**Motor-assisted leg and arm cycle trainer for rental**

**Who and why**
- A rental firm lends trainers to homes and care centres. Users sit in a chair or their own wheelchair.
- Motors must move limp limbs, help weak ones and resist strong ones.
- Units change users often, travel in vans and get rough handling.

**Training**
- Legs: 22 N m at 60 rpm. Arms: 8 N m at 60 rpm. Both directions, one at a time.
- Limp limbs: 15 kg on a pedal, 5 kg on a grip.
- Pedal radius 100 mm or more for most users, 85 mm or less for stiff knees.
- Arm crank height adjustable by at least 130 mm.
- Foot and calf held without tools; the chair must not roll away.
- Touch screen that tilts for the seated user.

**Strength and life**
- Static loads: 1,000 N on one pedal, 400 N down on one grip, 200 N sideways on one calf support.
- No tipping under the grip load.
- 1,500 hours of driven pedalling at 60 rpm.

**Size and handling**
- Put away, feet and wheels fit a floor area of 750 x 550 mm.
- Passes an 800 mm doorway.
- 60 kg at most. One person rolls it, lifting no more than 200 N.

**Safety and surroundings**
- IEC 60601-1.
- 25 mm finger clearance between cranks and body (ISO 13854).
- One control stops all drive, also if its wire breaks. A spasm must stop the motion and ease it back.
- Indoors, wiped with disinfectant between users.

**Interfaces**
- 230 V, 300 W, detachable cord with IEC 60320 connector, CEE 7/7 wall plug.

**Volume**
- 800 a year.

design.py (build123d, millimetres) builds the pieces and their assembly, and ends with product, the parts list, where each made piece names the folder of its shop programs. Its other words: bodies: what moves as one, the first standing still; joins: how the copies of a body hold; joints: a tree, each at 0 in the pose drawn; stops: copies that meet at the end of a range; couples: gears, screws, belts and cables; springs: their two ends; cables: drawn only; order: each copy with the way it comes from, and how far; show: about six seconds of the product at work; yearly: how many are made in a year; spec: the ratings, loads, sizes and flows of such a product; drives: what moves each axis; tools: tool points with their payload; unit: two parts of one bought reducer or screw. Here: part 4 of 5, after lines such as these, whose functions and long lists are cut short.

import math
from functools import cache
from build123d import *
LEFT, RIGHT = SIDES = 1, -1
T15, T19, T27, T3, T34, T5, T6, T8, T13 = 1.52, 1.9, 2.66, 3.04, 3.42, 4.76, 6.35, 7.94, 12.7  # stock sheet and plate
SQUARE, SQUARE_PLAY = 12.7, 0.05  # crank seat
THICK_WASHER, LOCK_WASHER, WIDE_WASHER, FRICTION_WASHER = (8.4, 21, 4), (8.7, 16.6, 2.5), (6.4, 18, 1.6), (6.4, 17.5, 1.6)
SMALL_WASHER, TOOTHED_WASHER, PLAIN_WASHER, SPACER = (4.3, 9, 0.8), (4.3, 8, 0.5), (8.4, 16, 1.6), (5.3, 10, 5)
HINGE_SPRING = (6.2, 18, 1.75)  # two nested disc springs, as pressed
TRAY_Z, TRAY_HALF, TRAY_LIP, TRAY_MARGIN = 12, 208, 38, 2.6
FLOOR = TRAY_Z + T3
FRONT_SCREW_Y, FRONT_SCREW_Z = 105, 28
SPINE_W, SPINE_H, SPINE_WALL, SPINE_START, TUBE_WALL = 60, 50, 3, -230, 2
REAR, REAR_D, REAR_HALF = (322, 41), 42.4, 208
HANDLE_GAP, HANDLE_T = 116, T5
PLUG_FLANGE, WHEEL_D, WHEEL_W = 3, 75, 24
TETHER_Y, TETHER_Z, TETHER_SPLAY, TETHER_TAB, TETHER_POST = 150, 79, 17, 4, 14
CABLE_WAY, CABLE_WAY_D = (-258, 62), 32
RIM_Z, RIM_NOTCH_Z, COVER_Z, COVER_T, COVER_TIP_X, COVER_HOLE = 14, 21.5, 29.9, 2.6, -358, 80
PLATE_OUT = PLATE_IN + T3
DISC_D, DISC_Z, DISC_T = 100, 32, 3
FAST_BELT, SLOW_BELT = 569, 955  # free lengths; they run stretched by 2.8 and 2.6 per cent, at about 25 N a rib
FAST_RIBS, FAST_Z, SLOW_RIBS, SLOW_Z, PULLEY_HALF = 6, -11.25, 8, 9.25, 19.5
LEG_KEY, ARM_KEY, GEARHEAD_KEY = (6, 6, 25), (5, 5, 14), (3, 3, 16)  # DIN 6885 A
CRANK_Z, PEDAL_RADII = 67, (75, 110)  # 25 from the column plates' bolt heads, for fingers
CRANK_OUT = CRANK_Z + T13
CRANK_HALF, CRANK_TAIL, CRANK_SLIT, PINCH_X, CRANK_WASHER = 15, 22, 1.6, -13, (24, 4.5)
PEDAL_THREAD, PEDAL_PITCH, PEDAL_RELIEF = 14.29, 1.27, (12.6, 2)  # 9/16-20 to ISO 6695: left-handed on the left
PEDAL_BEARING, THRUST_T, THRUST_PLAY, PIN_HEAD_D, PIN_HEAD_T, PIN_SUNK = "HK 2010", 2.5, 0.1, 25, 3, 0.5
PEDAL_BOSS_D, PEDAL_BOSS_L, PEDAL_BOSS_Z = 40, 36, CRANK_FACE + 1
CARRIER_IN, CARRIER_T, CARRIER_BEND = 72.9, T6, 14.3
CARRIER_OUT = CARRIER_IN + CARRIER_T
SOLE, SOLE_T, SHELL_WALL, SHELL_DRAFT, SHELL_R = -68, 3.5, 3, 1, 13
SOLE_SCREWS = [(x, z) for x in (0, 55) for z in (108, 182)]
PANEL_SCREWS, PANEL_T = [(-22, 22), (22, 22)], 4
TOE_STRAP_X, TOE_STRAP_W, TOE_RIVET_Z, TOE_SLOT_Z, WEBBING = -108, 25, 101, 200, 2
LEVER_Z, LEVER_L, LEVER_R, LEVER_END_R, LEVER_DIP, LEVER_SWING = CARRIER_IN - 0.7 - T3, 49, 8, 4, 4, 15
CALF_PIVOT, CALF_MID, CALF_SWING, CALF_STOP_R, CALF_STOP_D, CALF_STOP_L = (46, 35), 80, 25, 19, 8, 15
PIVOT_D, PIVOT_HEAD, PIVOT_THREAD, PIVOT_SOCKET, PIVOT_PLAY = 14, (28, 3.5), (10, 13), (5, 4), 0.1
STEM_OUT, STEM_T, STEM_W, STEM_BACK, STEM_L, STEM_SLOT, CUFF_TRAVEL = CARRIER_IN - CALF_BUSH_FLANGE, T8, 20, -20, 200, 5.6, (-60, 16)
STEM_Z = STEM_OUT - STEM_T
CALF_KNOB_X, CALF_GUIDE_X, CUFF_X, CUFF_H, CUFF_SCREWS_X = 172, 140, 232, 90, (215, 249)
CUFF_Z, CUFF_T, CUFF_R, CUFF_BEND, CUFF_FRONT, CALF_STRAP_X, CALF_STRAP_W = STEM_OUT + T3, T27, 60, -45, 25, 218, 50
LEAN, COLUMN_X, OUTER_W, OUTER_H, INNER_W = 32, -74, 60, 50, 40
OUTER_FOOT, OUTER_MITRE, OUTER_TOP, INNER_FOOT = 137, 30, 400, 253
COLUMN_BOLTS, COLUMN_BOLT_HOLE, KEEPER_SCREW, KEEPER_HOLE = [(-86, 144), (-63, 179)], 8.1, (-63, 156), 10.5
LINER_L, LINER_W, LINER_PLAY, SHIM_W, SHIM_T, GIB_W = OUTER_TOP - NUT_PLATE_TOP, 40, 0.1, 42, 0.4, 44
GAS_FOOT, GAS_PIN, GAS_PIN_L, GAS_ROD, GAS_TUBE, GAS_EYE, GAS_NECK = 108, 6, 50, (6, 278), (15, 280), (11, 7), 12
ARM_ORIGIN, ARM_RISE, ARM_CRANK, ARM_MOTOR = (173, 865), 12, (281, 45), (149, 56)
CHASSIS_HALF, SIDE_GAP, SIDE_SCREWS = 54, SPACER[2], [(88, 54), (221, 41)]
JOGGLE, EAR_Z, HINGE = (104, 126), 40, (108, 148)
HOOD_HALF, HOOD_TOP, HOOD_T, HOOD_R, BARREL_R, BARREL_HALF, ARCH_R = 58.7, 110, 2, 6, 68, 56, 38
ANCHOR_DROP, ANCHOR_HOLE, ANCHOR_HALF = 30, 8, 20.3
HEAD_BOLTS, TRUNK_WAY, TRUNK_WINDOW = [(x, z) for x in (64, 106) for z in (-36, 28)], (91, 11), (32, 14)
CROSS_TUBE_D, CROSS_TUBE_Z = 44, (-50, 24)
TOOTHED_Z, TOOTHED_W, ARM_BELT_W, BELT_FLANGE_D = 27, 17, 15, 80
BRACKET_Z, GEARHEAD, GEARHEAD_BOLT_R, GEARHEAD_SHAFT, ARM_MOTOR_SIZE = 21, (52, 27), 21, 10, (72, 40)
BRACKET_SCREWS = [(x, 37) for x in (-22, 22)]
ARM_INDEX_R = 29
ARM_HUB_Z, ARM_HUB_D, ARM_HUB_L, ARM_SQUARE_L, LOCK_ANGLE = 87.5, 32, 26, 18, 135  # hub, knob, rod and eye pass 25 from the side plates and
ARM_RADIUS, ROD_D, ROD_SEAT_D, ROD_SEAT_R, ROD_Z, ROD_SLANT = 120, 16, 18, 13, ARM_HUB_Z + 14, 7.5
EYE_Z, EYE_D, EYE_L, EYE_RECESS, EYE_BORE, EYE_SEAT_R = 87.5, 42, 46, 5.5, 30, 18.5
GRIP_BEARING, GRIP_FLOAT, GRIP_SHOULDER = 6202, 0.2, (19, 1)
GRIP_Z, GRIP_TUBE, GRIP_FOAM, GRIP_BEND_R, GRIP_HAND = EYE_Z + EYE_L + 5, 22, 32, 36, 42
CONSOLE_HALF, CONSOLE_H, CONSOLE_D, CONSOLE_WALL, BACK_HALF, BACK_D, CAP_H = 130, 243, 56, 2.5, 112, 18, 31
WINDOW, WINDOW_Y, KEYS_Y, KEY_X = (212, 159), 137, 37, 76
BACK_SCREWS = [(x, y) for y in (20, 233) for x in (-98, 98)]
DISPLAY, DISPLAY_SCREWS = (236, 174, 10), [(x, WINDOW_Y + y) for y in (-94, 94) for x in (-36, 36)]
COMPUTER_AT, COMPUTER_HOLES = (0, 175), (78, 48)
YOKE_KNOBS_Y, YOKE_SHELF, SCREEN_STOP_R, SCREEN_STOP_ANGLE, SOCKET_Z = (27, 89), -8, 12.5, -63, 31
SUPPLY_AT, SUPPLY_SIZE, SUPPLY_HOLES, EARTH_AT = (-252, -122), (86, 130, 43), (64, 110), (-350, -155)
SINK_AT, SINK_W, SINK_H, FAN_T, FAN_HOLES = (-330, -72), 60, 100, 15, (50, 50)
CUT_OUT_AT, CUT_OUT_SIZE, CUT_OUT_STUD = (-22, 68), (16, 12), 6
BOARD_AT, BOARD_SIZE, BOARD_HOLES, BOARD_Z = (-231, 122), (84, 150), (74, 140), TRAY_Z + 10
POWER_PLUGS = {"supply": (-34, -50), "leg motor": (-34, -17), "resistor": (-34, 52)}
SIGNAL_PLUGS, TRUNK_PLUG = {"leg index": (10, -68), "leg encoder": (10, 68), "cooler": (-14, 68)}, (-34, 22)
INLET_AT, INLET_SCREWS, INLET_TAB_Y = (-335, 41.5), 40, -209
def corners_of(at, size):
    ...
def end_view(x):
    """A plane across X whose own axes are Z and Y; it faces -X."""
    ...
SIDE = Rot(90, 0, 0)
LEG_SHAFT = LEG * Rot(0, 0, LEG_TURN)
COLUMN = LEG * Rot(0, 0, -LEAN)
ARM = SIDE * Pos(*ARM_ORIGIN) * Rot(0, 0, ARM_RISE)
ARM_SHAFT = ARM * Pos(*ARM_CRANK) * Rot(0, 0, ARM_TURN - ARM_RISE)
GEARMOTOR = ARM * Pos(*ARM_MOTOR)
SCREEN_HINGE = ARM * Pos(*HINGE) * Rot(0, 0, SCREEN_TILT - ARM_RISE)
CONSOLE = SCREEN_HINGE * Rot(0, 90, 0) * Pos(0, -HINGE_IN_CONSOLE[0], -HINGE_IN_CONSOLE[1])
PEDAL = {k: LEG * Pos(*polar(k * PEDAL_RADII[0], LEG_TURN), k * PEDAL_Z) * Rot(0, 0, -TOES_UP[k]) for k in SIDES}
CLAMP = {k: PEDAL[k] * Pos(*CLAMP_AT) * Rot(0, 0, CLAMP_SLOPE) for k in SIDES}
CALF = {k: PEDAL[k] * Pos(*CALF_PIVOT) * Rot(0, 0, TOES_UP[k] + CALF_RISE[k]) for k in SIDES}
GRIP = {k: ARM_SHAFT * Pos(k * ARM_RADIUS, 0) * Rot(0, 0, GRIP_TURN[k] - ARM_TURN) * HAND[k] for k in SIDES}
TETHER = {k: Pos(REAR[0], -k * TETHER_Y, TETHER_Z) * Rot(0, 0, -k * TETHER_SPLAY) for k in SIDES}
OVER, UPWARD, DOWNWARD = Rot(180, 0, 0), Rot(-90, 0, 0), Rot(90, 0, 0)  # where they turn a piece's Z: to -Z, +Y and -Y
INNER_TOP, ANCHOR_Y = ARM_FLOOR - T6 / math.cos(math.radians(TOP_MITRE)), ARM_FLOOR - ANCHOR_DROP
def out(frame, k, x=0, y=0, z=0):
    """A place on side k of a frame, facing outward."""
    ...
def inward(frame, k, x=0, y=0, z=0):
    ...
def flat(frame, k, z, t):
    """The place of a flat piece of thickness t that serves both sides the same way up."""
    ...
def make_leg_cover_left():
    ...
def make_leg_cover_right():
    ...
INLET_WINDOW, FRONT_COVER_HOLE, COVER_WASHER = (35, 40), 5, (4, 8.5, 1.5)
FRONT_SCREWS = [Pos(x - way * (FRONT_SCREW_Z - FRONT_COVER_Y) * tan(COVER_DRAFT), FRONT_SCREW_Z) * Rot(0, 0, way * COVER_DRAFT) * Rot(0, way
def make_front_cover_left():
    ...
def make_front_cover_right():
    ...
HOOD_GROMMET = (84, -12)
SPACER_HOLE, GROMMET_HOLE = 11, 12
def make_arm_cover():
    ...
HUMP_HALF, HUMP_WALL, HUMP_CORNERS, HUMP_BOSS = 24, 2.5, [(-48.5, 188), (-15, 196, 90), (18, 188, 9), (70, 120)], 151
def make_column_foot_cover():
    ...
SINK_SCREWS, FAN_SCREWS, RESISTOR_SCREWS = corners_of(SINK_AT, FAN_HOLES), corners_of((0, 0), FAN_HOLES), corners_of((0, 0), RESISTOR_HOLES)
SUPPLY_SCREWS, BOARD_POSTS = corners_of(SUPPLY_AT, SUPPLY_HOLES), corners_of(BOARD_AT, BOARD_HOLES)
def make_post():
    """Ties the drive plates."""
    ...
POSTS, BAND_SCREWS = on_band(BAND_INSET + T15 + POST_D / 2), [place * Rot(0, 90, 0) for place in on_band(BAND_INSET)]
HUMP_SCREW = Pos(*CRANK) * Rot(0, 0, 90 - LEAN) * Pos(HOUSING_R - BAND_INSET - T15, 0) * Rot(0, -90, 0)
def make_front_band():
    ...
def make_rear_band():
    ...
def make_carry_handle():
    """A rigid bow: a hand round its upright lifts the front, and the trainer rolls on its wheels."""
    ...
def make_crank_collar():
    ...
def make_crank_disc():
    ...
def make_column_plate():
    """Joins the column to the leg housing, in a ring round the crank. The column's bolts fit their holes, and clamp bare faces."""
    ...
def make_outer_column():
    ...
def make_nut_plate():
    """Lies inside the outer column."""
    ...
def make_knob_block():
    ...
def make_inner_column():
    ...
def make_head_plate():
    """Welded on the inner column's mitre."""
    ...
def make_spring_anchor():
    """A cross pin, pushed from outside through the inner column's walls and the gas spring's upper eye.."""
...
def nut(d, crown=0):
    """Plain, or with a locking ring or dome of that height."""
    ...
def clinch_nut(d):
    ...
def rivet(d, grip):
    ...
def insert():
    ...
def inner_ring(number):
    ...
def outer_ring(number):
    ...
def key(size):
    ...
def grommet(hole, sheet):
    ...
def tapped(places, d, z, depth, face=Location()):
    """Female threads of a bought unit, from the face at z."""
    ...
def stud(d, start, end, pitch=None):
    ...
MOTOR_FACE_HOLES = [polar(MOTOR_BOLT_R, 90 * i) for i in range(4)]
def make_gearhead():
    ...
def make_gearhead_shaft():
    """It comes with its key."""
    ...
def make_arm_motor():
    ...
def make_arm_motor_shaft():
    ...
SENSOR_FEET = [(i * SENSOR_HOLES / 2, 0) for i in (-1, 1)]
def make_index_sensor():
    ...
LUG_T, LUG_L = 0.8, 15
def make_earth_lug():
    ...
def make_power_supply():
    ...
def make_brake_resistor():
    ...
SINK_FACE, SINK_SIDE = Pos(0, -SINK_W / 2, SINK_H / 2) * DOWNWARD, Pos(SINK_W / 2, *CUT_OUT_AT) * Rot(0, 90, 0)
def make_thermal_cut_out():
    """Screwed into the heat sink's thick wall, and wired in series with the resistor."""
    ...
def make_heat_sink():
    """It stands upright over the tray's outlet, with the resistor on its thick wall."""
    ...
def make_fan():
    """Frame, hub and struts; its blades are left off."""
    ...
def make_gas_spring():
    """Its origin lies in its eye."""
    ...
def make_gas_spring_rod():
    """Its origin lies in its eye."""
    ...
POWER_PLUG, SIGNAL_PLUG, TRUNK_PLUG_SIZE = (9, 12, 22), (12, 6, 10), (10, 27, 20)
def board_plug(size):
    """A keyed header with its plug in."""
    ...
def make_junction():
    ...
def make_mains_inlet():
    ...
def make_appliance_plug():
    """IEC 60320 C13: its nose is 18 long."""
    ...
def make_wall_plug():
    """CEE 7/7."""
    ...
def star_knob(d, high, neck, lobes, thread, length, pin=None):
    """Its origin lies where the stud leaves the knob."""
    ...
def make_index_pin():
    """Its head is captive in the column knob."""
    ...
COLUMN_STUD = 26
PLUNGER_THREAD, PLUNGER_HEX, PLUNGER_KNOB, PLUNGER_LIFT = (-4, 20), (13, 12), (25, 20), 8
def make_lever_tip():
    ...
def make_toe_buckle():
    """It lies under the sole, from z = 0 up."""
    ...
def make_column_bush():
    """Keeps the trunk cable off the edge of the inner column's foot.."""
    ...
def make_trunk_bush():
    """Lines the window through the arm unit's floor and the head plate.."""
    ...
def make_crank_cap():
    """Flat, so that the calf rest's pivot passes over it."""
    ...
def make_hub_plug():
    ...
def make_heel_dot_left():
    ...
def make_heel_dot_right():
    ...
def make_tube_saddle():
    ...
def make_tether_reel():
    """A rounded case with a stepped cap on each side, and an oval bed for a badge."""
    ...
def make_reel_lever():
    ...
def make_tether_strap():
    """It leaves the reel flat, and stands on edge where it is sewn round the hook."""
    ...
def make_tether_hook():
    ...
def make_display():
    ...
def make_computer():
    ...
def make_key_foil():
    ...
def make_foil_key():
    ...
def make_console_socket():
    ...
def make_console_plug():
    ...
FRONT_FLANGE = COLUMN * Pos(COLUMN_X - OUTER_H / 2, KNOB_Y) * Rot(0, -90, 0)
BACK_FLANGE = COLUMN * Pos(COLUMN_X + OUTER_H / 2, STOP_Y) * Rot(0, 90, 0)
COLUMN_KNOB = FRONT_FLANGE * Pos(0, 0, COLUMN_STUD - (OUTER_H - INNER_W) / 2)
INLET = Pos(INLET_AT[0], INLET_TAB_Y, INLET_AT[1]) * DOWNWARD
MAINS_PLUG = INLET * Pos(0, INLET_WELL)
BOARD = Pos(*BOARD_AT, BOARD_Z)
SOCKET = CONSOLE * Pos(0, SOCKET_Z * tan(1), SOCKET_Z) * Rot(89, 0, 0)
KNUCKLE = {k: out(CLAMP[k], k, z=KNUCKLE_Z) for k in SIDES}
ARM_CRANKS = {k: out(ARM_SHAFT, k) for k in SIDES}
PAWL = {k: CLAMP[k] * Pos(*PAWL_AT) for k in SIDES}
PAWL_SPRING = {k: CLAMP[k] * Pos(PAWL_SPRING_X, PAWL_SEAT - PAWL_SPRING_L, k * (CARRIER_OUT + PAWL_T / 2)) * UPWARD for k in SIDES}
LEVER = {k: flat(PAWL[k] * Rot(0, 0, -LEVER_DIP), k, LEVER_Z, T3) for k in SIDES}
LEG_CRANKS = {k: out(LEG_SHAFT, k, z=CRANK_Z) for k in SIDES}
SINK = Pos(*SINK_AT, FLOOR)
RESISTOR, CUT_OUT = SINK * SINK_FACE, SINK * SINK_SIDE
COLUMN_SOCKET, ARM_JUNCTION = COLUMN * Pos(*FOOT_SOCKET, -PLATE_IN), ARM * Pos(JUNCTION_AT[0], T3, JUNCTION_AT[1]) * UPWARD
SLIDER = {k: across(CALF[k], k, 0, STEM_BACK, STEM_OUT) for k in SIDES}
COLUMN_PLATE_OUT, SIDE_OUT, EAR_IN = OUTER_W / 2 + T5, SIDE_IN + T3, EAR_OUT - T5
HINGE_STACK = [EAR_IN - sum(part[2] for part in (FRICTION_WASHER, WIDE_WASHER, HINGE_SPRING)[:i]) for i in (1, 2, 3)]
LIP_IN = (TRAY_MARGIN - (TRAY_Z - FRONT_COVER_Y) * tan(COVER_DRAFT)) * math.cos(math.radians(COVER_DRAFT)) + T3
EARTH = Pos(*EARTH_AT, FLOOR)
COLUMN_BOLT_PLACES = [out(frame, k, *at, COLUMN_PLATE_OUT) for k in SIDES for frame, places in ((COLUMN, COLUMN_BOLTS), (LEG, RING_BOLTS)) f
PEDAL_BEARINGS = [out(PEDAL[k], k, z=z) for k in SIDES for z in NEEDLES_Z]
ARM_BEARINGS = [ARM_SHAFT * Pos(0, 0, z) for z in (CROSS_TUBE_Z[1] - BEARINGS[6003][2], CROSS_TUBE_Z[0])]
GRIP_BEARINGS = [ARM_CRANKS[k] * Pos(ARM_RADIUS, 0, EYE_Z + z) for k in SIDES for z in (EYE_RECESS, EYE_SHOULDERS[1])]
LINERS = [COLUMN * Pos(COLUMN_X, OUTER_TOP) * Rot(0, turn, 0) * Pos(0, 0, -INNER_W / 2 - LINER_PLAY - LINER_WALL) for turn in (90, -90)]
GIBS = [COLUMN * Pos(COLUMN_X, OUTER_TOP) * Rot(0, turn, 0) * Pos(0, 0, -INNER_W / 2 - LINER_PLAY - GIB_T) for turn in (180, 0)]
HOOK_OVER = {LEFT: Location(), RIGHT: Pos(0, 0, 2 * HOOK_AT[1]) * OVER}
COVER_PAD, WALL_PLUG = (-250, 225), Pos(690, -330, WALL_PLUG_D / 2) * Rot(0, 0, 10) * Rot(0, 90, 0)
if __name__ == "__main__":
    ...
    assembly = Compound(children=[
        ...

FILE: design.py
        *[SIDE * place * make_post() for place in POSTS],  # Post
        *[out(SIDE * place, k, z=PLATE_OUT) * button_screw(5, 10) for k in SIDES for place in POSTS],  # Post screw

        Pos(*SUPPLY_AT, FLOOR) * make_power_supply(),  # Power supply-1
        *[Pos(*at, TRAY_Z) * OVER * button_screw(4, 8) for at in SUPPLY_SCREWS],  # Supply screw
        SINK * make_heat_sink(),  # Heat sink-1
        *[Pos(*at, TRAY_Z) * OVER * button_screw(4, 10) for at in SINK_SCREWS],  # Sink screw
        SINK * Pos(0, 0, SINK_H) * make_fan(),  # Fan-1
        *[SINK * Pos(*at, SINK_H + FAN_T) * button_screw(4, 22) for at in FAN_SCREWS],  # Fan screw
        RESISTOR * make_brake_resistor(),  # Brake resistor-1
        *[RESISTOR * Pos(*at, 3.5) * button_screw(4, 10) for at in RESISTOR_SCREWS],  # Resistor screw
        CUT_OUT * make_thermal_cut_out(),  # Thermal cut-out-1
        *[SIDE * Pos(0, 0, k * FRONT_SCREW_Y) * place * Pos(0, 0, -LIP_IN) * OVER * clinch_nut(4) for k in SIDES for place in FRONT_SCREWS],  # Tray nut
        EARTH * Pos(0, 0, -T3) * rod(4, 10),  # Earth stud-1
        EARTH * ring(*TOOTHED_WASHER),  # Earth washer-1
        EARTH * Pos(0, 0, TOOTHED_WASHER[2]) * make_earth_lug(),  # Earth lug-1
        EARTH * Pos(0, 0, TOOTHED_WASHER[2] + LUG_T) * nut(4, 1.8),  # Earth nut-1
        INLET * make_mains_inlet(),  # Mains inlet-1
        *[INLET * Pos(i * INLET_SCREWS / 2, 0, 2) * button_screw(3, 6) for i in (-1, 1)],  # Inlet screw
        MAINS_PLUG * make_appliance_plug(),  # Appliance plug-1
        WALL_PLUG * make_wall_plug(),  # Wall plug-1
        *[Pos(*at, TRAY_Z) * ring(3, 4.2, BOARD_Z - TRAY_Z) for at in BOARD_POSTS],  # Board standoff
        BOARD * make_drive_board(),  # Drive board-1
        *[Pos(*at, BOARD_Z + 1.6) * button_screw(3, 6) for at in BOARD_POSTS],  # Board screw
        *[BOARD * Pos(*at, 1.6) * board_plug(POWER_PLUG) for at in POWER_PLUGS.values()],  # Power plug
        *[BOARD * Pos(*at, 1.6) * board_plug(SIGNAL_PLUG) for at in SIGNAL_PLUGS.values()],  # Signal plug
        BOARD * Pos(*TRUNK_PLUG, 1.6) * board_plug(TRUNK_PLUG_SIZE),  # Trunk plug-1
        *[out(SIDE, k, *CABLE_WAY, SPINE_W / 2) * grommet(CABLE_WAY_D, T3) for k in SIDES],  # Cheek grommet

        SIDE * make_front_band(),  # Front band-1
        SIDE * make_rear_band(),  # Rear band-1
        *[SIDE * place * button_screw(4, 8) for place in BAND_SCREWS[2:3] + BAND_SCREWS[4:]],  # Band screw
        SIDE * make_carry_handle(),  # Carry handle-1
        *[SIDE * place * Pos(0, 0, HANDLE_T) * button_screw(4, 12) for place in BAND_SCREWS[:2]],  # Handle screw
        COLUMN * make_column_foot_cover(),  # Column foot cover-1
        COLUMN * Pos(0, HUMP_BOSS) * DOWNWARD * insert(),  # Insert-1
        SIDE * HUMP_SCREW * button_screw(4, 6),  # Foot cover screw-1
        *[out(SIDE, k, *COVER_PAD, PLATE_OUT) * rod(30, COVER_Z - COVER_T - PLATE_OUT) for k in SIDES],  # Cover pad
        SIDE * make_leg_cover_left(),  # Leg cover left-1
        SIDE * make_leg_cover_right(),  # Leg cover right-1
        SIDE * make_front_cover_left(),  # Front cover left-1
        SIDE * make_front_cover_right(),  # Front cover right-1
        *[SIDE * Pos(0, 0, k * FRONT_SCREW_Y) * place * ring(*COVER_WASHER) for k in SIDES for place in FRONT_SCREWS],  # Cover washer
        *[SIDE * Pos(0, 0, k * FRONT_SCREW_Y) * place * Pos(0, 0, COVER_WASHER[2]) * button_screw(4, 10) for k in SIDES for place in FRONT_SCREWS],  # Front cover screw

        *[flat(COLUMN, k, OUTER_W / 2, T5) * make_column_plate() for k in SIDES],  # Column plate
        COLUMN * make_outer_column(),  # Outer column-1
        FRONT_FLANGE * make_knob_block(),  # Knob block-2
        *[flat(COLUMN, k, OUTER_W / 2 - TUBE_WALL - T6, T6) * make_nut_plate() for k in SIDES],  # Nut plate
        *[place * ring(*LOCK_WASHER) for place in COLUMN_BOLT_PLACES],  # Column washer
        *[place * Pos(0, 0, LOCK_WASHER[2]) * button_screw(8, 16) for place in COLUMN_BOLT_PLACES],  # Column bolt
        *[out(COLUMN, k, *KEEPER_SCREW, OUTER_W / 2) * ring(*SPACER) for k in SIDES],  # Keeper spacer
        *[out(COLUMN, k, *KEEPER_SCREW, OUTER_W / 2 + SPACER[2]) * button_screw(5, 12) for k in SIDES],  # Keeper screw
        *[place * make_liner() for place in LINERS],  # Liner
        *[place * make_gib() for place in GIBS],  # Gib
        *[place * Pos(0, 0, -SHIM_T) * make_shim() for place in LINERS + GIBS],  # Shim
        COLUMN * make_inner_column(),  # Inner column-1
        ARM * DOWNWARD * make_head_plate(),  # Head plate-1
        COLUMN * Pos(COLUMN_X, INNER_FOOT) * UPWARD * make_column_bush(),  # Column bush-1
        COLUMN * Pos(COLUMN_X, ANCHOR_Y) * make_spring_anchor(),  # Spring anchor-1
        *[out(COLUMN, k, COLUMN_X, ANCHOR_Y, ANCHOR_HALF) * button_screw(5, 8) for k in SIDES],  # Anchor screw
        COLUMN * Pos(COLUMN_X, ANCHOR_Y) * UPWARD * make_gas_spring(),  # Gas spring-1
        COLUMN * Pos(COLUMN_X, GAS_FOOT) * UPWARD * make_gas_spring_rod(),  # Gas spring rod-1
        COLUMN * Pos(COLUMN_X, GAS_FOOT, PLATE_OUT - GAS_PIN_L) * rod(GAS_PIN, GAS_PIN_L),  # Eye pin-1
        *[out(COLUMN, k, COLUMN_X, GAS_FOOT, GAS_EYE[1] / 2 + 0.1) * ring(6.3, 8, 16) for k in SIDES],  # Eye spacer
        BACK_FLANGE * clinch_nut(5),  # Stop nut-2
        BACK_FLANGE * Pos(0, 0, 2) * button_screw(5, 10),  # Stop screw-1
        COLUMN_KNOB * star_knob(50, 16, 12, 7, 12, COLUMN_STUD, make_index_pin()),  # Column knob-1
        COLUMN_KNOB * make_index_pin(),  # Index pin-1

        *[out(LEG_SHAFT, k) * make_crank_collar() for k in SIDES],  # Crank collar
        *[out(LEG_SHAFT, k, z=DISC_Z) * make_crank_disc() for k in SIDES],  # Crank disc
        LEG_CRANKS[LEFT] * make_leg_crank_left(),  # Leg crank left-1
        LEG_CRANKS[RIGHT] * make_leg_crank_right(),  # Leg crank right-1
        *[LEG_CRANKS[k] * PINCH * cap_screw(6, 25) for k in SIDES],  # Pinch screw
        *[out(LEG_SHAFT, k, z=CRANK_OUT) * make_crank_washer() for k in SIDES],  # Crank washer
        *[out(LEG_SHAFT, k, z=CRANK_OUT + CRANK_WASHER[1] - 0.04) * sunk_screw(8, 20) for k in SIDES],  # Crank screw
        *[out(LEG_SHAFT, k, z=CRANK_OUT) * make_crank_cap() for k in SIDES],  # Crank cap
        out(PEDAL[LEFT], LEFT) * make_pedal_pin_left(),  # Pedal pin left-1
        out(PEDAL[RIGHT], RIGHT) * make_pedal_pin_right(),  # Pedal pin right-1
        *[place * make_thrust_ring() for k in SIDES for place in (inward(PEDAL[k], k, z=NEEDLES_Z[0]), out(PEDAL[k], k, z=PIN_HEAD - THRUST_PLAY - THRUST_T))],  # Thrust ring
        *[place * inner_ring(PEDAL_BEARING) for place in PEDAL_BEARINGS],  # Pedal bearing inner
        *[place * outer_ring(PEDAL_BEARING) for place in PEDAL_BEARINGS],  # Pedal bearing outer
        *[out(PEDAL[k], k, z=PEDAL_BOSS_Z) * make_pedal_boss() for k in SIDES],  # Pedal boss
        PEDAL[LEFT] * make_carrier_left(),  # Carrier left-1
        PEDAL[RIGHT] * make_carrier_right(),  # Carrier right-1
        PEDAL[LEFT] * make_foot_shell_left(),  # Foot shell left-1
        PEDAL[RIGHT] * make_foot_shell_right(),  # Foot shell right-1
        PEDAL[LEFT] * make_heel_dot_left(),  # Heel dot left-1
        PEDAL[RIGHT] * make_heel_dot_right(),  # Heel dot right-1
        *[PEDAL[k] * Pos(x, SOLE + SOLE_T - 0.1, k * z) * UPWARD * sunk_screw(4, 8) for k in SIDES for x, z in SOLE_SCREWS],  # Sole screw
        PEDAL[LEFT] * Pos(0, 0, CARRIER_OUT) * make_wall_panel_left(),  # Wall panel left-1
        PEDAL[RIGHT] * Pos(0, 0, -CARRIER_OUT) * make_wall_panel_right(),  # Wall panel right-1
        *[out(PEDAL[k], k, *at, CARRIER_OUT + PANEL_T - 0.1) * sunk_screw(4, 8) for k in SIDES for at in PANEL_SCREWS],  # Panel screw
        *[out(PEDAL[k], k, TOE_STRAP_X) * make_toe_strap() for k in SIDES],  # Toe strap
        *[PEDAL[k] * Pos(TOE_STRAP_X, SOLE + SOLE_T + WEBBING, k * TOE_RIVET_Z) * UPWARD * rivet(4, SOLE_T + WEBBING) for k in SIDES],  # Strap rivet
        *[PEDAL[k] * Pos(TOE_STRAP_X, SOLE, k * TOE_SLOT_Z) * DOWNWARD * make_toe_buckle() for k in SIDES],  # Toe buckle
        out(CLAMP[LEFT], LEFT, z=CARRIER_OUT) * make_hinge_block_left(),  # Hinge block left-1
        out(CLAMP[RIGHT], RIGHT, z=CARRIER_OUT) * make_hinge_block_right(),  # Hinge block right-1
        *[inward(PEDAL[k], k, *at, CARRIER_IN) * cap_screw(4, 12) for k in SIDES for at in BLOCK_SCREWS],  # Block screw
        *[out(PEDAL[k], k, *DOWEL, CARRIER_IN) * rod(5, 14) for k in SIDES],  # Block dowel
        *[KNUCKLE[k] * Rot(0, 90, 0) * Pos(0, 0, -14) * rod(6, 28) for k in SIDES],  # Hinge pin
        *[KNUCKLE[k] * Location(end_view(T8 / 2)) * make_clamp_knuckle() for k in SIDES],  # Clamp knuckle
        *[KNUCKLE[k] * make_clamp_arm() for k in SIDES],  # Clamp arm
        *[KNUCKLE[k] * PAD * make_pad_shell() for k in SIDES],  # Pad shell
        *[KNUCKLE[k] * PAD * make_instep_pad() for k in SIDES],  # Instep pad
        out(PAWL[LEFT], LEFT, z=CARRIER_OUT) * make_clamp_pawl_left(),  # Clamp pawl left-1
        out(PAWL[RIGHT], RIGHT, z=CARRIER_OUT) * make_clamp_pawl_right(),  # Clamp pawl right-1
        *[PAWL_SPRING[k] * make_pawl_spring() for k in SIDES],  # Pawl spring
        *[LEVER[k] * make_clamp_lever() for k in SIDES],  # Clamp lever
        *[LEVER[k] * make_lever_tip() for k in SIDES],  # Lever tip
        *[inward(PAWL[k], k, z=LEVER_Z) * ring(*SMALL_WASHER) for k in SIDES],  # Lever washer
        *[inward(PAWL[k], k, z=LEVER_Z - SMALL_WASHER[2]) * button_screw(4, 8) for k in SIDES],  # Lever screw
        *[inward(PEDAL[k], k, *CALF_STOP, CARRIER_OUT) * make_calf_stop() for k in SIDES],  # Calf stop
        *[flat(CALF[k], k, STEM_Z, STEM_T) * make_calf_stem() for k in SIDES],  # Calf stem
        *[place * make_calf_bush() for k in SIDES for place in (out(CALF[k], k, z=STEM_OUT), inward(CALF[k], k, z=STEM_Z))],  # Calf bush
        *[out(PEDAL[k], k, *CALF_PIVOT, CARRIER_IN) * make_calf_pivot() for k in SIDES],  # Calf pivot
        *[out(PEDAL[k], k, *CALF_PIVOT, CARRIER_OUT) * nut(PIVOT_THREAD[0]) for k in SIDES],  # Calf nut
        *[SLIDER[k] * make_calf_slider() for k in SIDES],  # Calf slider
        *[SLIDER[k] * Pos(CALF_KNOB_X, 0, T3) * clinch_nut(5) for k in SIDES],  # Slider nut
        *[SLIDER[k] * Pos(CALF_GUIDE_X, 0, T3) * OVER * rod(5, 8) for k in SIDES],  # Guide stud
        *[SLIDER[k] * Pos(CALF_KNOB_X, 0, -STEM_T) * OVER * star_knob(36, 5, 4.5, 0, 5, 14) for k in SIDES],  # Calf knob
        *[out(CALF[k], k, CUFF_X, 0, CUFF_Z) * make_calf_cuff() for k in SIDES],  # Calf cuff
        *[out(CALF[k], k, x, STEM_BACK, CUFF_Z + CUFF_T) * clinch_nut(4) for k in SIDES for x in CUFF_SCREWS_X],  # Cuff nut
        *[inward(CALF[k], k, x, STEM_BACK, STEM_OUT + 0.02) * sunk_screw(4, 8) for k in SIDES for x in CUFF_SCREWS_X],  # Cuff screw
        *[out(CALF[k], k, CUFF_X, 0, CUFF_Z) * make_cuff_liner() for k in SIDES],  # Cuff liner
        *[out(CALF[k], k, CALF_STRAP_X, 0, CUFF_Z) * make_calf_strap() for k in SIDES],  # Calf strap
        *[out(CALF[k], k, CALF_STRAP_X, 0, CUFF_Z) * make_hook_tape() for k in SIDES],  # Hook tape

        ARM * make_arm_chassis(),  # Arm chassis-1
        ARM * make_backbone(),  # Backbone-1
        *[ARM * Pos(x, T3, z) * UPWARD * cap_screw(6, 10) for x, z in HEAD_BOLTS],  # Head bolt
        ARM * Pos(TRUNK_WAY[0], T3, TRUNK_WAY[1]) * UPWARD * make_trunk_bush(),  # Trunk bush-1
        *[ARM * Pos(*ARM_CRANK, z) * make_saddle() for z in SADDLES_Z],  # Saddle
        ARM * Pos(*ARM_CRANK) * make_cross_tube(),  # Cross tube-1
        ARM_SHAFT * make_arm_shaft(),  # Arm shaft-1
        *[place * inner_ring(6003) for place in ARM_BEARINGS],  # Arm bearing inner
        *[place * outer_ring(6003) for place in ARM_BEARINGS],  # Arm bearing outer
        ARM_SHAFT * Pos(0, 0, CROSS_TUBE_Z[1]) * make_pulley_spacer(),  # Pulley spacer-1
        ARM_SHAFT * Pos(0, 0, TOOTHED_Z - T15) * make_belt_flange(),  # Belt flange-1
        ARM_SHAFT * Pos(17 / 2, 0, ARM_KEY_Z) * key(ARM_KEY),  # Arm key-1
        ARM_SHAFT * Pos(0, 0, TOOTHED_Z) * make_large_toothed_pulley(),  # Large toothed pulley-1
        ARM_SHAFT * Pos(-ARM_INDEX_R, 0, TOOTHED_Z) * rod(6, 3),  # Index magnet-2
        *[out(ARM_SHAFT, k, z=COLLAR_Z) * make_arm_collar() for k in SIDES],  # Arm collar
        ARM * Pos(ARM_INDEX[0], T3, ARM_INDEX[1]) * UPWARD * make_index_sensor(),  # Index sensor-2
        *[ARM * Pos(ARM_INDEX[0] + x, 0, ARM_INDEX[1]) * DOWNWARD * button_screw(3, 8) for x, _ in SENSOR_FEET],  # Sensor screw
        GEARMOTOR * make_motor_bracket(),  # Motor bracket-1
        *[ARM * Pos(ARM_MOTOR[0] + x, 0, z) * DOWNWARD * button_screw(5, 8) for x, z in BRACKET_SCREWS],  # Bracket screw
        *[ARM * Pos(ARM_MOTOR[0] + x, 2 * T3, z) * UPWARD * clinch_nut(5) for x, z in BRACKET_SCREWS],  # Bracket nut
        GEARMOTOR * make_gearhead(),  # Gearhead-1
        GEARMOTOR * make_gearhead_shaft(),  # Gearhead shaft-1
        GEARMOTOR * make_arm_motor(),  # Arm motor-1
        GEARMOTOR * make_arm_motor_shaft(),  # Arm motor shaft-1
        *[GEARMOTOR * Pos(*at, BRACKET_Z + T3 - 0.02) * sunk_screw(4, 10) for at in GEARHEAD_BOLTS],  # Gearhead screw
        GEARMOTOR * Pos(0, 0, TOOTHED_Z) * make_small_toothed_pulley(),  # Small toothed pulley-1
        GEARMOTOR * Pos(0, GEARHEAD_SHAFT / 2 + 4, TOOTHED_Z + SMALL_SET_SCREW) * UPWARD * set_screw(4, 4),  # Short set screw-1
        ARM * Pos(0, 0, TOOTHED_Z + 1) * make_arm_belt(),  # Arm belt-1
        ARM_JUNCTION * make_junction(),  # Junction-1
        ARM * make_arm_cover(),  # Arm cover-1
        ARM * Pos(HOOD_GROMMET[0], HOOD_TOP - HOOD_T, HOOD_GROMMET[1]) * UPWARD * grommet(GROMMET_HOLE, HOOD_T),  # Cover grommet-1
        *[out(ARM, k, *at, CHASSIS_HALF) * ring(*SPACER) for k in SIDES for at in SIDE_SCREWS],  # Side spacer
        ARM * make_side_plate_left(),  # Side plate left-1
        ARM * make_side_plate_right(),  # Side plate right-1
        *[out(ARM, k, *at, SIDE_OUT) * button_screw(5, 14) for k in SIDES for at in SIDE_SCREWS],  # Side screw
        *[inward(ARM, k, *at, CHASSIS_HALF - T3) * clinch_nut(5) for k in SIDES for at in SIDE_SCREWS],  # Side nut

        *[ARM_CRANKS[k] * Pos(0, 0, ARM_HUB_Z) * make_arm_hub() for k in SIDES],  # Arm hub
        *[ARM_CRANKS[k] * Pos(ROD_SEAT_R, 0, ROD_Z) * Rot(0, 90 - ROD_SLANT, 0) * make_arm_rod() for k in SIDES],  # Arm rod
        *[ARM_CRANKS[k] * Pos(ARM_RADIUS, 0, EYE_Z) * make_arm_eye() for k in SIDES],  # Arm eye
        *[ARM_CRANKS[k] * Pos(0, 0, ARM_HUB_Z + ARM_SQUARE_L) * ring(*THICK_WASHER) for k in SIDES],  # Hub washer
        *[ARM_CRANKS[k] * Pos(0, 0, ARM_HUB_Z + ARM_SQUARE_L + THICK_WASHER[2]) * button_screw(8, 20) for k in SIDES],  # Hub bolt
        *[ARM_CRANKS[k] * Pos(0, 0, ARM_HUB_Z + ARM_HUB_L) * make_hub_plug() for k in SIDES],  # Hub plug
        *[ARM_CRANKS[k] * Pos(0, 0, ARM_HUB_Z) * LOCK * Pos(0, 0, 11 - (ARM_HUB_D - SQUARE + SQUARE_PLAY) / 2) * star_knob(20, 9, 2, 5, 5, 11) for k in SIDES],  # Hub knob
        *[place * inner_ring(GRIP_BEARING) for place in GRIP_BEARINGS],  # Grip bearing inner
        *[place * outer_ring(GRIP_BEARING) for place in GRIP_BEARINGS],  # Grip bearing outer
        *[GRIP[k] * make_grip_axle() for k in SIDES],  # Grip axle
        *[GRIP[k] * Pos(0, 0, GRIP_Z) * make_grip_tube() for k in SIDES],  # Grip tube
        *[GRIP[k] * Pos(0, 0, GRIP_Z) * make_grip_foam() for k in SIDES],  # Grip foam
        *[GRIP[k] * Pos(0, 0, AXLE_END) * OVER * ring(*WIDE_WASHER) for k in SIDES],  # Grip washer
        *[GRIP[k] * Pos(0, 0, AXLE_END - WIDE_WASHER[2]) * OVER * button_screw(6, 12) for k in SIDES],  # Grip screw

        CONSOLE * make_yoke(),  # Yoke-1
        *[out(SCREEN_HINGE, k, z=EAR_Z + T3) * button_screw(6, 20) for k in SIDES],  # Hinge bolt
        *[inward(SCREEN_HINGE, k, z=z) * ring(*FRICTION_WASHER) for k in SIDES for z in (EAR_Z, EAR_IN)],  # Friction washer
        *[inward(SCREEN_HINGE, k, z=HINGE_STACK[0]) * ring(*WIDE_WASHER) for k in SIDES],  # Hinge washer
        *[inward(SCREEN_HINGE, k, z=HINGE_STACK[1]) * ring(*HINGE_SPRING) for k in SIDES],  # Hinge spring
        *[inward(SCREEN_HINGE, k, z=HINGE_STACK[2]) * nut(6, 6.8) for k in SIDES],  # Hinge nut
        *[inward(ARM, k, *SCREEN_STOP, EAR_Z + T3) * make_screen_stop() for k in SIDES],  # Screen stop
        *[CONSOLE * Pos(0, y, -T5) * OVER * star_knob(26, 8, 6, 5, 5, 10) for y in YOKE_KNOBS_Y],  # Console knob
        CONSOLE * make_console_back(),  # Console back-1
        *[CONSOLE * Pos(0, y, T19) * clinch_nut(5) for y in YOKE_KNOBS_Y],  # Console nut
        *[CONSOLE * Pos(*at) * ring(3, 4.2, 8) for at in COMPUTER_POSTS],  # Computer standoff
        CONSOLE * Pos(*COMPUTER_AT, 8) * make_computer(),  # Computer-1
        *[CONSOLE * Pos(*at, 9.6) * button_screw(3, 6) for at in COMPUTER_POSTS],  # Board screw
        CONSOLE * make_console_front(),  # Console front-1
        CONSOLE * Pos(0, CAP_Y) * make_console_cap(),  # Console cap-1
        *[CONSOLE * Pos(x, y, T19 + TONGUE_T * (y > WINDOW_Y)) * OVER * insert() for x, y in BACK_SCREWS],  # Insert
        *[CONSOLE * Pos(*at) * OVER * button_screw(4, 8) for at in BACK_SCREWS],  # Back screw
        CONSOLE * make_display(),  # Display-1
        *[CONSOLE * Pos(*at, DISPLAY_Z) * OVER * tapping_screw(2.9, 9.5) for at in DISPLAY_SCREWS],  # Display screw
        CONSOLE * Pos(0, KEYS_Y, CONSOLE_D - FOIL_T) * make_key_foil(),  # Key foil-1
        CONSOLE * Pos(-KEY_X, KEYS_Y, CONSOLE_D) * make_foil_key(),  # Stop key-1
        CONSOLE * Pos(KEY_X, KEYS_Y, CONSOLE_D) * make_foil_key(),  # Start key-1

        SOCKET * make_console_socket(),  # Console socket-1
        SOCKET * Pos(0, 0, -CONSOLE_WALL - 0.1) * OVER * nut(12),  # Socket nut-1
        SOCKET * make_console_plug(),  # Console plug-1

        *[Pos(REAR[0], -k * TETHER_Y, TETHER_Z) * make_tube_saddle() for k in SIDES],  # Tube saddle
        *[TETHER[k] * make_tether_reel() for k in SIDES],  # Tether reel
        *[TETHER[k] * make_reel_lever() for k in SIDES],  # Reel lever
        *[TETHER[k] * make_tether_strap() for k in SIDES],  # Tether strap
        *[TETHER[k] * HOOK_OVER[k] * make_tether_hook() for k in SIDES],  # Tether hook
        *[TETHER[k] * Pos(0, 0, TETHER_TAB) * ring(*PLAIN_WASHER) for k in SIDES],  # Tether washer
        *[TETHER[k] * Pos(0, 0, TETHER_TAB + PLAIN_WASHER[2]) * button_screw(8, 16) for k in SIDES],  # Tether bolt
    ])


# ---------------------------------------------------------------- product
BLUE, SHELL_BLUE, WHITE, GREY, BLACK = "#6787b2 paint", "#5f7b9c plastic", "#efede4 plastic", "#8f949c paint", "#1b1b1d plastic"
STEEL, S355, DC01, FREE = "mild steel S235", "structural steel S355", "steel DC01", "free-cutting steel 11SMnPb30"
CRMO, CASE_STEEL, ALU, ALU_SHEET = "alloy steel 42CrMo4", "case-hardening steel 16MnCr5", "aluminium 6061-T6", "aluminium 5052-H32"
POM, BRONZE, ZINC, NAME = "acetal (POM)", "phosphor bronze", "zinc steel", {LEFT: "left", RIGHT: "right"}


def made(material, finish, *names, **more):
    return {name: {"folder": name.lower().replace(" ", "_"), "material": material, "finish": finish, **more} for name in names}


def standard(size, *names, **more):
    plated = {"finish": ZINC} if size.startswith(("ISO7380", "ISO10642")) else {}
    return {name: {"bought": size, **plated, **more} for name in names}


def unit(description, material, finish, grams, name, **more):
    return {name: {"bought": description, "material": material, "finish": finish, "grams": grams, **more}}


def both(name):
    return f"{name} left", f"{name} right"


def each(name, last, first=1):
    return [f"{name}-{i}" for i in range(first, last + 1)]


def on(k, name, count=1):
    """The copies of a piece on side k; the left side has the lower numbers."""
    first = 1 + count * (k == RIGHT)
    return each(name, first + count - 1, first)


def one(k, name):
    return on(k, name)[0]


def own(k, name):
    return f"{name} {NAME[k]}-1"


def spot(frame, x=0, y=0, z=0):
    return [round(v, 3) for v in (frame * Pos(x, y, z)).position]


def way(frame, x=0, y=0, z=0):
    return [round(v, 6) for v in (frame * Pos(x, y, z)).position - frame.position]


def hinge(name, base, frame, axis=(0, 0, 1), **more):
    return {"name": name, "type": "hinge", "on": base, "moves": name, "at": spot(frame), "axis": way(frame, *axis), **more}


def put(copies, source=None, travel=40, **more):
    return {"put": [copies] if isinstance(copies, str) else copies, **({"from": source, "travel": travel} if source else {}), **more}


def group(name, steps, source, travel):
    return [{"group": name, "steps": steps}, put(f"@{name}", source, travel)]


def bearing(name, number):
    return [f"{name} bearing inner-{number}", f"{name} bearing outer-{number}"]


def lead(d, finish, *stretches):
    """A cable through stretches (body, frame, points); at each point it runs from the point before toward the next."""
    points = [(body, Vector(spot(frame, *p))) for body, frame, places in stretches for p in places]
    runs = [(b[1] - a[1]).normalized() for a, b in zip(points, points[1:])]
    return {"d": d, "finish": finish, "through": [[body, list(p), list((a + b).normalized())] for (body, p), a, b in zip(points, runs[:1] + runs, runs + runs[-1:])]}


OUTWARD = {k: [0, -k, 0] for k in SIDES}
ABOVE, BELOW, AHEAD, BEHIND = [0, 0, 1], [0, 0, -1], [-1, 0, 0], [1, 0, 0]
COLUMN_UP, ARM_UP, ARM_DOWN = way(COLUMN, y=1), way(ARM, y=1), way(ARM, y=-1)
SCREEN_OUT, SCREEN_BACK = way(CONSOLE, z=1), way(CONSOLE, z=-1)
LEG_MOTOR_UNIT = "permanent-magnet DC motor 24 V 240 W, 0.9 N m at 2600 rpm, with 500-line encoder"
ARM_MOTOR_UNIT = "flat DC motor 24 V 90 W, 0.45 N m at 2000 rpm, with encoder, on a 7:1 planetary gearbox"
TETHER_UNIT, WHEEL_UNIT = "wheelchair tie-down retractor with 50 mm webbing and J-hook", "wheel 75 x 24, bore 8"
KNOB_UNIT = "clamping star knob 50 with M12 stud and sprung 8 mm index pin"
NEEDLE_UNIT = "drawn-cup needle bearing HK 2010, 20 x 26 x 10, static rating 8.2 kN"  # 1000 N on the pedal put 4.9 kN on the outer one
GAS_UNIT = "gas spring 6/15, stroke 250, 90 N, damped, with an eye at each end"  # it bears the weight of all that slides with the column
FOIL_UNIT = "membrane key foil with stop and start domes and a 1 kilohm pull-up, 5 V 50 mA"
PLUNGER_UNIT = "indexing plunger M12 with sprung 8 mm pin and pull knob, stroke 8"

pieces = {
    **made(STEEL, BLUE, "Tray", "Foot bar", "Cheek", "Drive lid", "Lid ring", "Spine", "Draw tube", "Bulkhead", "Rear tube", "Tube plug", "Foot boss", "Tether post", "Ring boss", "Bearing housing", "Floating housing", "Column plate", "Outer column", "Knob block"),
    **made(STEEL, BLUE, "Arm chassis", "Saddle", "Cross tube", *both("Side plate")),
    **made(S355, BLUE, *both("Drive plate"), "Backbone", "Screen stop", "Yoke"),
    **made(S355, "#5f7b9c paint", *both("Carrier"), "Pedal boss", "Calf stop", "Console back"),
    **made(DC01, GREY, "Front band", "Rear band"),
    **made(STEEL, ZINC, "Motor bracket"),
    **made(S355, ZINC, "Nut plate", "Calf stem", "Calf slider", "Clamp arm"),
    **made(CASE_STEEL, ZINC, "Clamp knuckle"),
    **made(STEEL, ZINC, "Inner column", "Head plate"),
    **made(CRMO, "chrome", *both("Leg crank")),
    **made("stainless steel 304", "stainless steel", "Clamp lever"),
    **made(S355, "black paint", "Carry handle", "Arm hub", "Arm rod", "Arm eye", "Grip axle", "Grip tube"),
    **made(CRMO, "blackened steel", "Crankshaft", "Arm shaft"),
    **made(CRMO, ZINC, "Calf pivot"),
    **made(CASE_STEEL, "blackened steel", *both("Pedal pin"), *both("Clamp pawl")),
    **made("spring steel", "steel", "Pawl spring"),
    **made(FREE, "blackened steel", "Pulley hub", "Countershaft", "Idler axle", "Motor pulley", "Hub spacer", "Pulley spacer", "Spring anchor", "Crank washer", "Arm collar"),
    **made(FREE, ZINC, "Crank collar", *both("Hinge block")),
    **made(ALU, "aluminium", "Post", "Crank pulley", "Step pulley", "Idler", "Large toothed pulley", "Small toothed pulley"),
    **made(ALU_SHEET, "aluminium", "Belt flange"),
    **made(ALU_SHEET, "black paint", "Calf cuff"),
    **made("ABS", WHITE, *both("Leg cover"), "Arm cover", "Column foot cover", "Crank disc", "Console front", "Console cap"),
    **made("ABS V0", WHITE, *both("Front cover")),
    **made("PC-ABS", SHELL_BLUE, *both("Foot shell")),
    **made("ABS", SHELL_BLUE, *both("Wall panel")),
    **made(POM, "#aab4c0 plastic", "Liner", "Gib"),
    **made("PET", "white plastic", "Shim"),
    **made("PC-ABS", BLACK, "Pad shell"),
    **made(BRONZE, "bronze", "Calf bush", "Thrust ring"),
    **made("foam", "black rubber", "Instep pad", "Cuff liner"),
    **made("fabric", "black fabric", "Toe strap", "Calf strap"),
    **made("FR4", "green", "Drive board"),

    # Hinge nuts and all screws in turning or sliding parts are set with medium thread locker.
    **standard("ISO7380 M3x6", "Inlet screw", "Board screw"), **standard("ISO7380 M3x8", "Sensor screw", "Socket screw"),
    **standard("ISO7380 M4x6", "Foot cover screw"), **standard("ISO7380 M4x8", "Supply screw", "Band screw", "Lever screw", "Back screw"),
    **standard("ISO7380 M4x10", "Resistor screw", "Sink screw", "Front cover screw"), **standard("ISO7380 M4x12", "Handle screw"), **standard("ISO7380 M4x22", "Fan screw"),
    **standard("ISO7380 M5x8", "Bracket screw", "Anchor screw"), **standard("ISO7380 M5x10", "Post screw", "Stop screw", "Foot stop screw"), **standard("ISO7380 M5x12", "Keeper screw"),
    **standard("ISO7380 M5x14", "Side screw"), **standard("ISO7380 M5x50", "Countershaft bolt"),
    **standard("ISO7380 M6x12", "Axle screw", "Grip screw"), **standard("ISO7380 M6x20", "Hinge bolt"),
    **standard("ISO7380 M8x16", "Column bolt", "Tether bolt"), **standard("ISO7380 M8x20", "Hub bolt"),
    **standard("ISO4762 M4x12", "Block screw"), **standard("ISO4762 M5x10", "Motor screw"), **standard("ISO4762 M6x12", "Hub screw"),
    **standard("ISO4762 M6x10", "Head bolt"), **standard("ISO4762 M6x25", "Pinch screw", finish=ZINC),
    **standard("ISO4026 M4x5", "Set screw"), **standard("ISO4026 M4x4", "Short set screw"), **standard("TAPPING 2.9x9.5", "Display screw"),
    **standard("ISO10642 M4x8", "Sole screw", "Panel screw", "Cuff screw", "Lid screw"), **standard("ISO10642 M4x10", "Gearhead screw"), **standard("ISO10642 M8x20", "Crank screw"),
    **standard("ISO7089 M4", "Lever washer"), **standard("ISO7089 M8", "Tether washer", finish=ZINC), **standard("ISO4035 M12", "Plunger nut"),
    **standard("ISO10511 M4", "Earth nut"), **standard("ISO4035 M10", "Calf nut", finish=ZINC), **standard("DIN1587 M6", "Hinge nut", finish="blackened steel"), **standard("ISO4035 M12x1", "Socket nut"),
    **standard("ISO2338 6x28", "Hinge pin"), **standard("ISO2338 5x14", "Block dowel"), **standard("ISO2338 6x50", "Eye pin"), **standard("ISO2338 4x6", "Lid dowel"),
    **standard("CLINCH M4", "Tray nut", "Cuff nut", "Lid nut"), **standard("CLINCH M5", "Countershaft nut", "Stop nut", "Slider nut", "Bracket nut", "Side nut", "Console nut"),
    **standard("STUD M4x10", "Earth stud"), **standard("STUD M5x8", "Guide stud"), **standard("INSERT M4x6", "Insert"), **standard("RIVET 4x5.5", "Strap rivet"),
    **standard("STANDOFF M3x10", "Board standoff"), **standard("STANDOFF M3x8", "Computer standoff"), **standard("MAGNET 6x3", "Index magnet"),
    **{f"{name} bearing {part}": {"bought": f"BEARING {number}"} for name, number in (("Crank", 6004), ("Arm", 6003), ("Grip", GRIP_BEARING), ("Step", 6001), ("Idler", 6000)) for part in ("inner", "outer")},

    **unit(NEEDLE_UNIT, "steel", "steel", 6, "Pedal bearing inner"),
    **unit(NEEDLE_UNIT, "steel", "steel", 6, "Pedal bearing outer"),
    **unit(GAS_UNIT, "steel", "black paint", 115, "Gas spring"),
    **unit(GAS_UNIT, "steel", "chrome", 65, "Gas spring rod"),
    **unit("spacer sleeve 6.3 x 8 x 16", "PA6", BLACK, 1, "Eye spacer"),
    **unit("DIN 7349 washer 8.4 x 21 x 4", "steel", ZINC, 9, "Hub washer"),
    **unit("pair of wedge-lock washers 8.7 x 16.6 x 2.5", "steel", ZINC, 3, "Column washer"),
    **unit("DIN 6798 A toothed washer 4.3", "steel", ZINC, 0.2, "Earth washer"),
    **unit("crimp ring terminal M4 for 1.5 mm2", "copper", ZINC, 1, "Earth lug"),
    **unit("friction washer 6.4 x 17.5 x 1.6, phenolic fabric", "bakelite", BLACK, 0.5, "Friction washer"),
    **unit("two nested disc springs 18 x 6.2 x 0.8, 1560 N", "spring steel", "blackened steel", 2.8, "Hinge spring"),
    **unit("ISO 7093 washer 6, blackened", "steel", "blackened steel", 3, "Hinge washer"),
    **unit("ISO 7093 washer 6, zinc-plated", "steel", ZINC, 3, "Grip washer"),
    **unit("spacer sleeve 5.3 x 10 x 5", "steel", ZINC, 2, "Side spacer"),
    **unit("spacer sleeve 5.3 x 10 x 5, zinc-plated", "steel", ZINC, 2, "Keeper spacer"),
    **unit("DIN 472 circlip 42 x 1.75", "spring steel", "blackened steel", 6, "Bearing circlip"),
    **unit(PLUNGER_UNIT, "steel", ZINC, 20, "Foot plunger", threads=stud(12, *PLUNGER_THREAD[::-1])),
    **unit(PLUNGER_UNIT, "steel", BLACK, 26, "Plunger pin"),
    **unit("ribbed telescope sleeve, 60 x 50 x 3 tube to 50 x 40", POM, BLACK, 22, "Draw sleeve"),
    **unit("telescope end glide with sprung pads, 50 x 40 tube in 60 x 50 x 3", POM, BLACK, 12, "Draw glide"),
    **unit("DIN 6885 A key 6 x 6 x 25", "steel", "steel", 7, "Crank key"),
    **unit("DIN 6885 A key 5 x 5 x 14", "steel", "steel", 3, "Arm key"),
    **unit("low-head shoulder screw 8 x 25 with M6 thread", "steel", ZINC, 15, "Wheel screw", threads=stud(6, -WHEEL_W - 1, -WHEEL_W - 12)),
    **unit("levelling foot 25 with self-locking M6 stud", "steel", "#77797c plastic", 20, "Levelling foot", threads=stud(6, 9, 34)),
    **unit(WHEEL_UNIT, "PP", "#b4b7bb plastic", 35, "Wheel hub"),
    **unit(WHEEL_UNIT, "rubber", "#55575a rubber", 50, "Wheel tyre"),
    **unit(LEG_MOTOR_UNIT, "steel", "black paint", 4350, "Leg motor", threads=tapped(MOTOR_FACE_HOLES, 5, 0, -10)),
    **unit(LEG_MOTOR_UNIT, "steel", "steel", 43, "Leg motor shaft"),
    **unit(ARM_MOTOR_UNIT, "steel", "black paint", 680, "Arm motor"),
    **unit(ARM_MOTOR_UNIT, "steel", "steel", 24, "Arm motor shaft"),
    **unit(ARM_MOTOR_UNIT, "steel", "steel", 350, "Gearhead", threads=tapped(GEARHEAD_BOLTS, 4, BRACKET_Z, -8)),
    **unit(ARM_MOTOR_UNIT, "steel", "steel", 28, "Gearhead shaft"),
    **unit(f"elastic ribbed belt {FAST_RIBS} PJ {FAST_BELT}", "rubber", "black rubber", 30, "Fast belt"),
    **unit(f"elastic ribbed belt {SLOW_RIBS} PJ {SLOW_BELT}", "rubber", "black rubber", 65, "Slow belt"),
    **unit("toothed belt HTD 430-5M-15", "rubber", "black rubber", 24, "Arm belt"),
    **unit("Hall switch 5 V 10 mA in a block housing", "PA6", BLACK, 8, "Index sensor", threads=tapped(SENSOR_FEET, 3, 0, 7)),
    **unit("medical power supply, class II, 230 V to 24 V 300 W, with thermal cut-out and an ORing output that blocks 40 V", "aluminium", "aluminium", 620, "Power supply", threads=tapped(corners_of((0, 0), SUPPLY_HOLES), 4, 0, 6)),
    **unit("brake resistor 4.7 ohm 150 W, aluminium-housed, with 90 C thermostat", "aluminium", "#c9a23a paint", 180, "Brake resistor"),
    **unit("hollow-fin heat sink 60 x 60 x 100 for a 60 fan, 0.45 K/W", "aluminium", "aluminium", 470, "Heat sink", threads=tapped(FAN_SCREWS, 4, 0, 9) + tapped(FAN_SCREWS, 4, SINK_H, -9) + tapped(RESISTOR_SCREWS, 4, 0, -9, SINK_FACE) + tapped([(0, 0)], 4, 0, -9, SINK_SIDE)),
    **unit("bimetal cut-out, opens at 105 C, reset by hand, 30 V DC 10 A, with M4 stud", "bakelite", BLACK, 7, "Thermal cut-out", threads=stud(4, 0, -CUT_OUT_STUD)),
    **unit("fan 60 x 60 x 15, 24 V 2 W, 30 m3/h", "PBT-GF30 V0", BLACK, 45, "Fan"),
    **unit("IEC 60320 C14 inlet 230 V with filter and two 2.5 A fuses", "PA6", BLACK, 45, "Mains inlet"),
    **unit("IEC 60320 C13 angled plug of the mains cord, 230 V 10 A, with moulded strain relief", "PVC", BLACK, 35, "Appliance plug"),
    **unit("CEE 7/7 wall plug of the mains cord, 230 V 16 A", "PVC", BLACK, 50, "Wall plug"),
    **unit("keyed 2-pole header with plug, 5.08 pitch, 16 A", "PA6", "green plastic", 5, "Power plug"),
    **unit("keyed 4-pole header with plug, 2.5 pitch, 3 A", "PA6", "white plastic", 1, "Signal plug"),
    **unit("keyed 12-pole header with plug, 4.2 pitch, 9 A", "PA6", "white plastic", 9, "Trunk plug"),
    **unit("terminal block with a keyed 12-pole socket and three keyed plugs, 9 A, self-adhesive", "PA6", "white plastic", 20, "Junction"),
    **unit("keyed 12-pole chassis socket, 4.2 pitch, 9 A", "PA6", "white plastic", 8, "Foot socket", threads=tapped(SENSOR_FEET, 3, 0, 6)),
    **unit("keyed 12-pole latching cable plug, 4.2 pitch, 9 A", "PA6", "white plastic", 5, "Lead plug"),
    **unit("EPDM washer 4 x 8.5 x 1.5", "rubber", "white rubber", 0.1, "Cover washer"),
    **unit("rubber grommet for a 32 hole", "rubber", "black rubber", 3, "Cheek grommet"),
    **unit("slit oval cable bush 32 x 14", "rubber", "black rubber", 2, "Trunk bush"),
    **unit("ribbed open tube insert 40 x 40 x 2", "LDPE", BLACK, 4, "Column bush"),
    **unit("sew-on hook tape 50 x 100", "fabric", "black fabric", 2, "Hook tape"),
    **unit("self-adhesive snap clip for a 7.5 mm cable", "PA6", "white plastic", 1, "Cable clip"),
    **unit("rubber grommet for a 12 hole", "rubber", "black rubber", 1, "Cover grommet"),
    **unit("reclosable fastener pad 30, self-adhesive", "PA6", BLACK, 1, "Cover pad"),
    **unit("self-adhesive hook-and-loop dot 26, as it lies on the left shell", "fabric", "black fabric", 1, "Heel dot left"),
    **unit("self-adhesive hook-and-loop dot 26, as it lies on the right shell", "fabric", "black fabric", 1, "Heel dot right"),
    **unit(KNOB_UNIT, "steel", BLACK, 60, "Column knob", threads=stud(12, 0, -COLUMN_STUD)),
    **unit(KNOB_UNIT, "steel", "steel", 12, "Index pin"),
    **unit("flat knurled knob screw 36, M5 x 14", "steel", "aluminium", 20, "Calf knob", threads=stud(5, 0, -14)),
    **unit("star knob screw 20, M5 x 11", "steel", BLACK, 6, "Hub knob", threads=stud(5, 0, -11)),
    **unit("star knob screw 26, M5 x 10", "steel", BLACK, 8, "Console knob", threads=stud(5, 0, -10)),
    **unit("vinyl grip cap for 3 mm flat bar", "PVC", "#d0281e plastic", 2, "Lever tip"),
    **unit("cam buckle clip for 25 mm webbing", POM, BLACK, 4, "Toe buckle"),
    **unit("bolt cap 28 for a 24 washer", "LDPE", BLACK, 2, "Crank cap"),
    **unit("domed plug for a 22 hole", "LDPE", BLACK, 3, "Hub plug"),
    **unit("foam grip sleeve 22 x 32, one end closed", "foam", "black rubber", 30, "Grip foam"),
    **unit("saddle washer for 42 tube", "PA6", BLACK, 15, "Tube saddle"),
    **unit(TETHER_UNIT, "steel", "#a9abae paint", 620, "Tether reel"),
    **unit(TETHER_UNIT, "PA6", "#d0281e plastic", 2, "Reel lever"),
    **unit(TETHER_UNIT, "fabric", "#55565a fabric", 30, "Tether strap"),
    **unit(TETHER_UNIT, "steel", "black paint", 90, "Tether hook"),
    **unit("10.4 inch touch display, 800 x 600, industrial, 24 V 6 W", "glass", "#26343f plastic", 560, "Display"),
    **unit("single-board computer with RS-485, USB and a fused feed for the display, 24 V 5 W", "FR4", "green plastic", 60, "Computer"),
    **unit(FOIL_UNIT, "PET", "#b9b6b4 plastic", 5, "Key foil"),
    **unit(FOIL_UNIT, "PET", "#c8141c plastic", 1, "Stop key"),
    **unit(FOIL_UNIT, "PET", "#12908a plastic", 1, "Start key"),
    **unit("keyed 6-pole panel socket M12, 24 V 2 A", "brass", "chrome", 10, "Console socket", threads=stud(12, 0, -15, 1)),
    **unit("keyed 6-pole cable plug, 24 V 2 A", "PVC", "#55565a plastic", 8, "Console plug"),
}
pieces["Calf pivot"]["threads"] = stud(PIVOT_THREAD[0], PIVOT_RELIEF[1], PIVOT_THREAD[1])
for k in SIDES:
    pedal_thread = {"d": PEDAL_THREAD, "pitch": PEDAL_PITCH, "left": k == LEFT}
    pieces[f"Pedal pin {NAME[k]}"]["threads"] = [{"male": True, **pedal_thread, "from": [0, 0, PIN_THREAD_Z[0]], "to": [0, 0, PIN_THREAD_Z[1]]}]
    pieces[f"Leg crank {NAME[k]}"]["threads"] = [{"male": False, **pedal_thread, "from": [r, 0, 0], "to": [r, 0, T13]} for r in PEDAL_RADII]

bodies = {
    "frame": ["Tray-1"],
    "rear foot": ["Draw tube-1", "Draw glide-1", "Rear tube-1", *each("Levelling foot", 4, 3)]
    + [c for name in ("Tube plug", "Foot boss", "Tether post", "Wheel screw", "Tube saddle", "Tether reel", "Reel lever", "Tether strap", "Tether hook", "Tether washer", "Tether bolt") for c in each(name, 2)],
    "foot lock": ["Plunger pin-1"],
    "leg crank": ["Crankshaft-1", "Crank key-1", "Pulley hub-1", "Crank pulley-1", *each("Hub screw", 4), "Index magnet-1", *each("Pedal bearing inner", 4), *[own(k, name) for k in SIDES for name in ("Leg crank", "Pedal pin")]]
    + [c for name in ("Hub spacer", "Crank bearing inner", "Crank collar", "Crank disc", "Pinch screw", "Crank washer", "Crank screw", "Crank cap") for c in each(name, 2)],
    "step pulley": ["Step pulley-1", *each("Step bearing outer", 2)],
    "idler": ["Idler-1", *each("Idler bearing outer", 2)],
    "leg rotor": ["Leg motor shaft-1", "Motor pulley-1", "Set screw-1"],
    "column knob": ["Column knob-1", "Index pin-1"],
    "column": [f"{name}-1" for name in ("Inner column", "Head plate", "Column bush", "Spring anchor", "Gas spring", "Arm chassis", "Backbone", "Trunk bush", "Cross tube", "Motor bracket", "Gearhead", "Arm motor", "Arm belt", "Junction", "Arm cover", "Cover grommet", *both("Side plate"))]
    + [c for name in ("Anchor screw", "Saddle", "Arm bearing outer", "Bracket screw", "Bracket nut", "Hinge bolt", "Hinge washer", "Hinge spring", "Hinge nut", "Screen stop") for c in each(name, 2)]
    + [c for name in ("Head bolt", "Gearhead screw", "Side spacer", "Side screw", "Side nut", "Friction washer") for c in each(name, 4)] + ["Lead plug-2", "Index sensor-2", *each("Sensor screw", 4, 3)],
    "arm crank": [f"{name}-1" for name in ("Arm shaft", "Pulley spacer", "Belt flange", "Arm key", "Large toothed pulley")] + ["Index magnet-2", *each("Grip bearing outer", 4)]
    + [c for name in ("Arm bearing inner", "Arm collar", "Arm hub", "Arm rod", "Arm eye", "Hub washer", "Hub bolt", "Hub plug", "Hub knob") for c in each(name, 2)],
    "gearhead output": ["Gearhead shaft-1", "Small toothed pulley-1", "Short set screw-1"],
    "arm rotor": ["Arm motor shaft-1"],
    "screen": [f"{name}-1" for name in ("Yoke", "Console back", "Computer", "Console front", "Console cap", "Display", "Key foil", "Stop key", "Start key", "Console socket", "Socket nut", "Console plug")]
    + [*each("Console knob", 2), *each("Console nut", 2), *each("Computer standoff", 4), *each("Board screw", 8, 5), *each("Insert", 5, 2), *each("Back screw", 4), *each("Display screw", 4)],
}
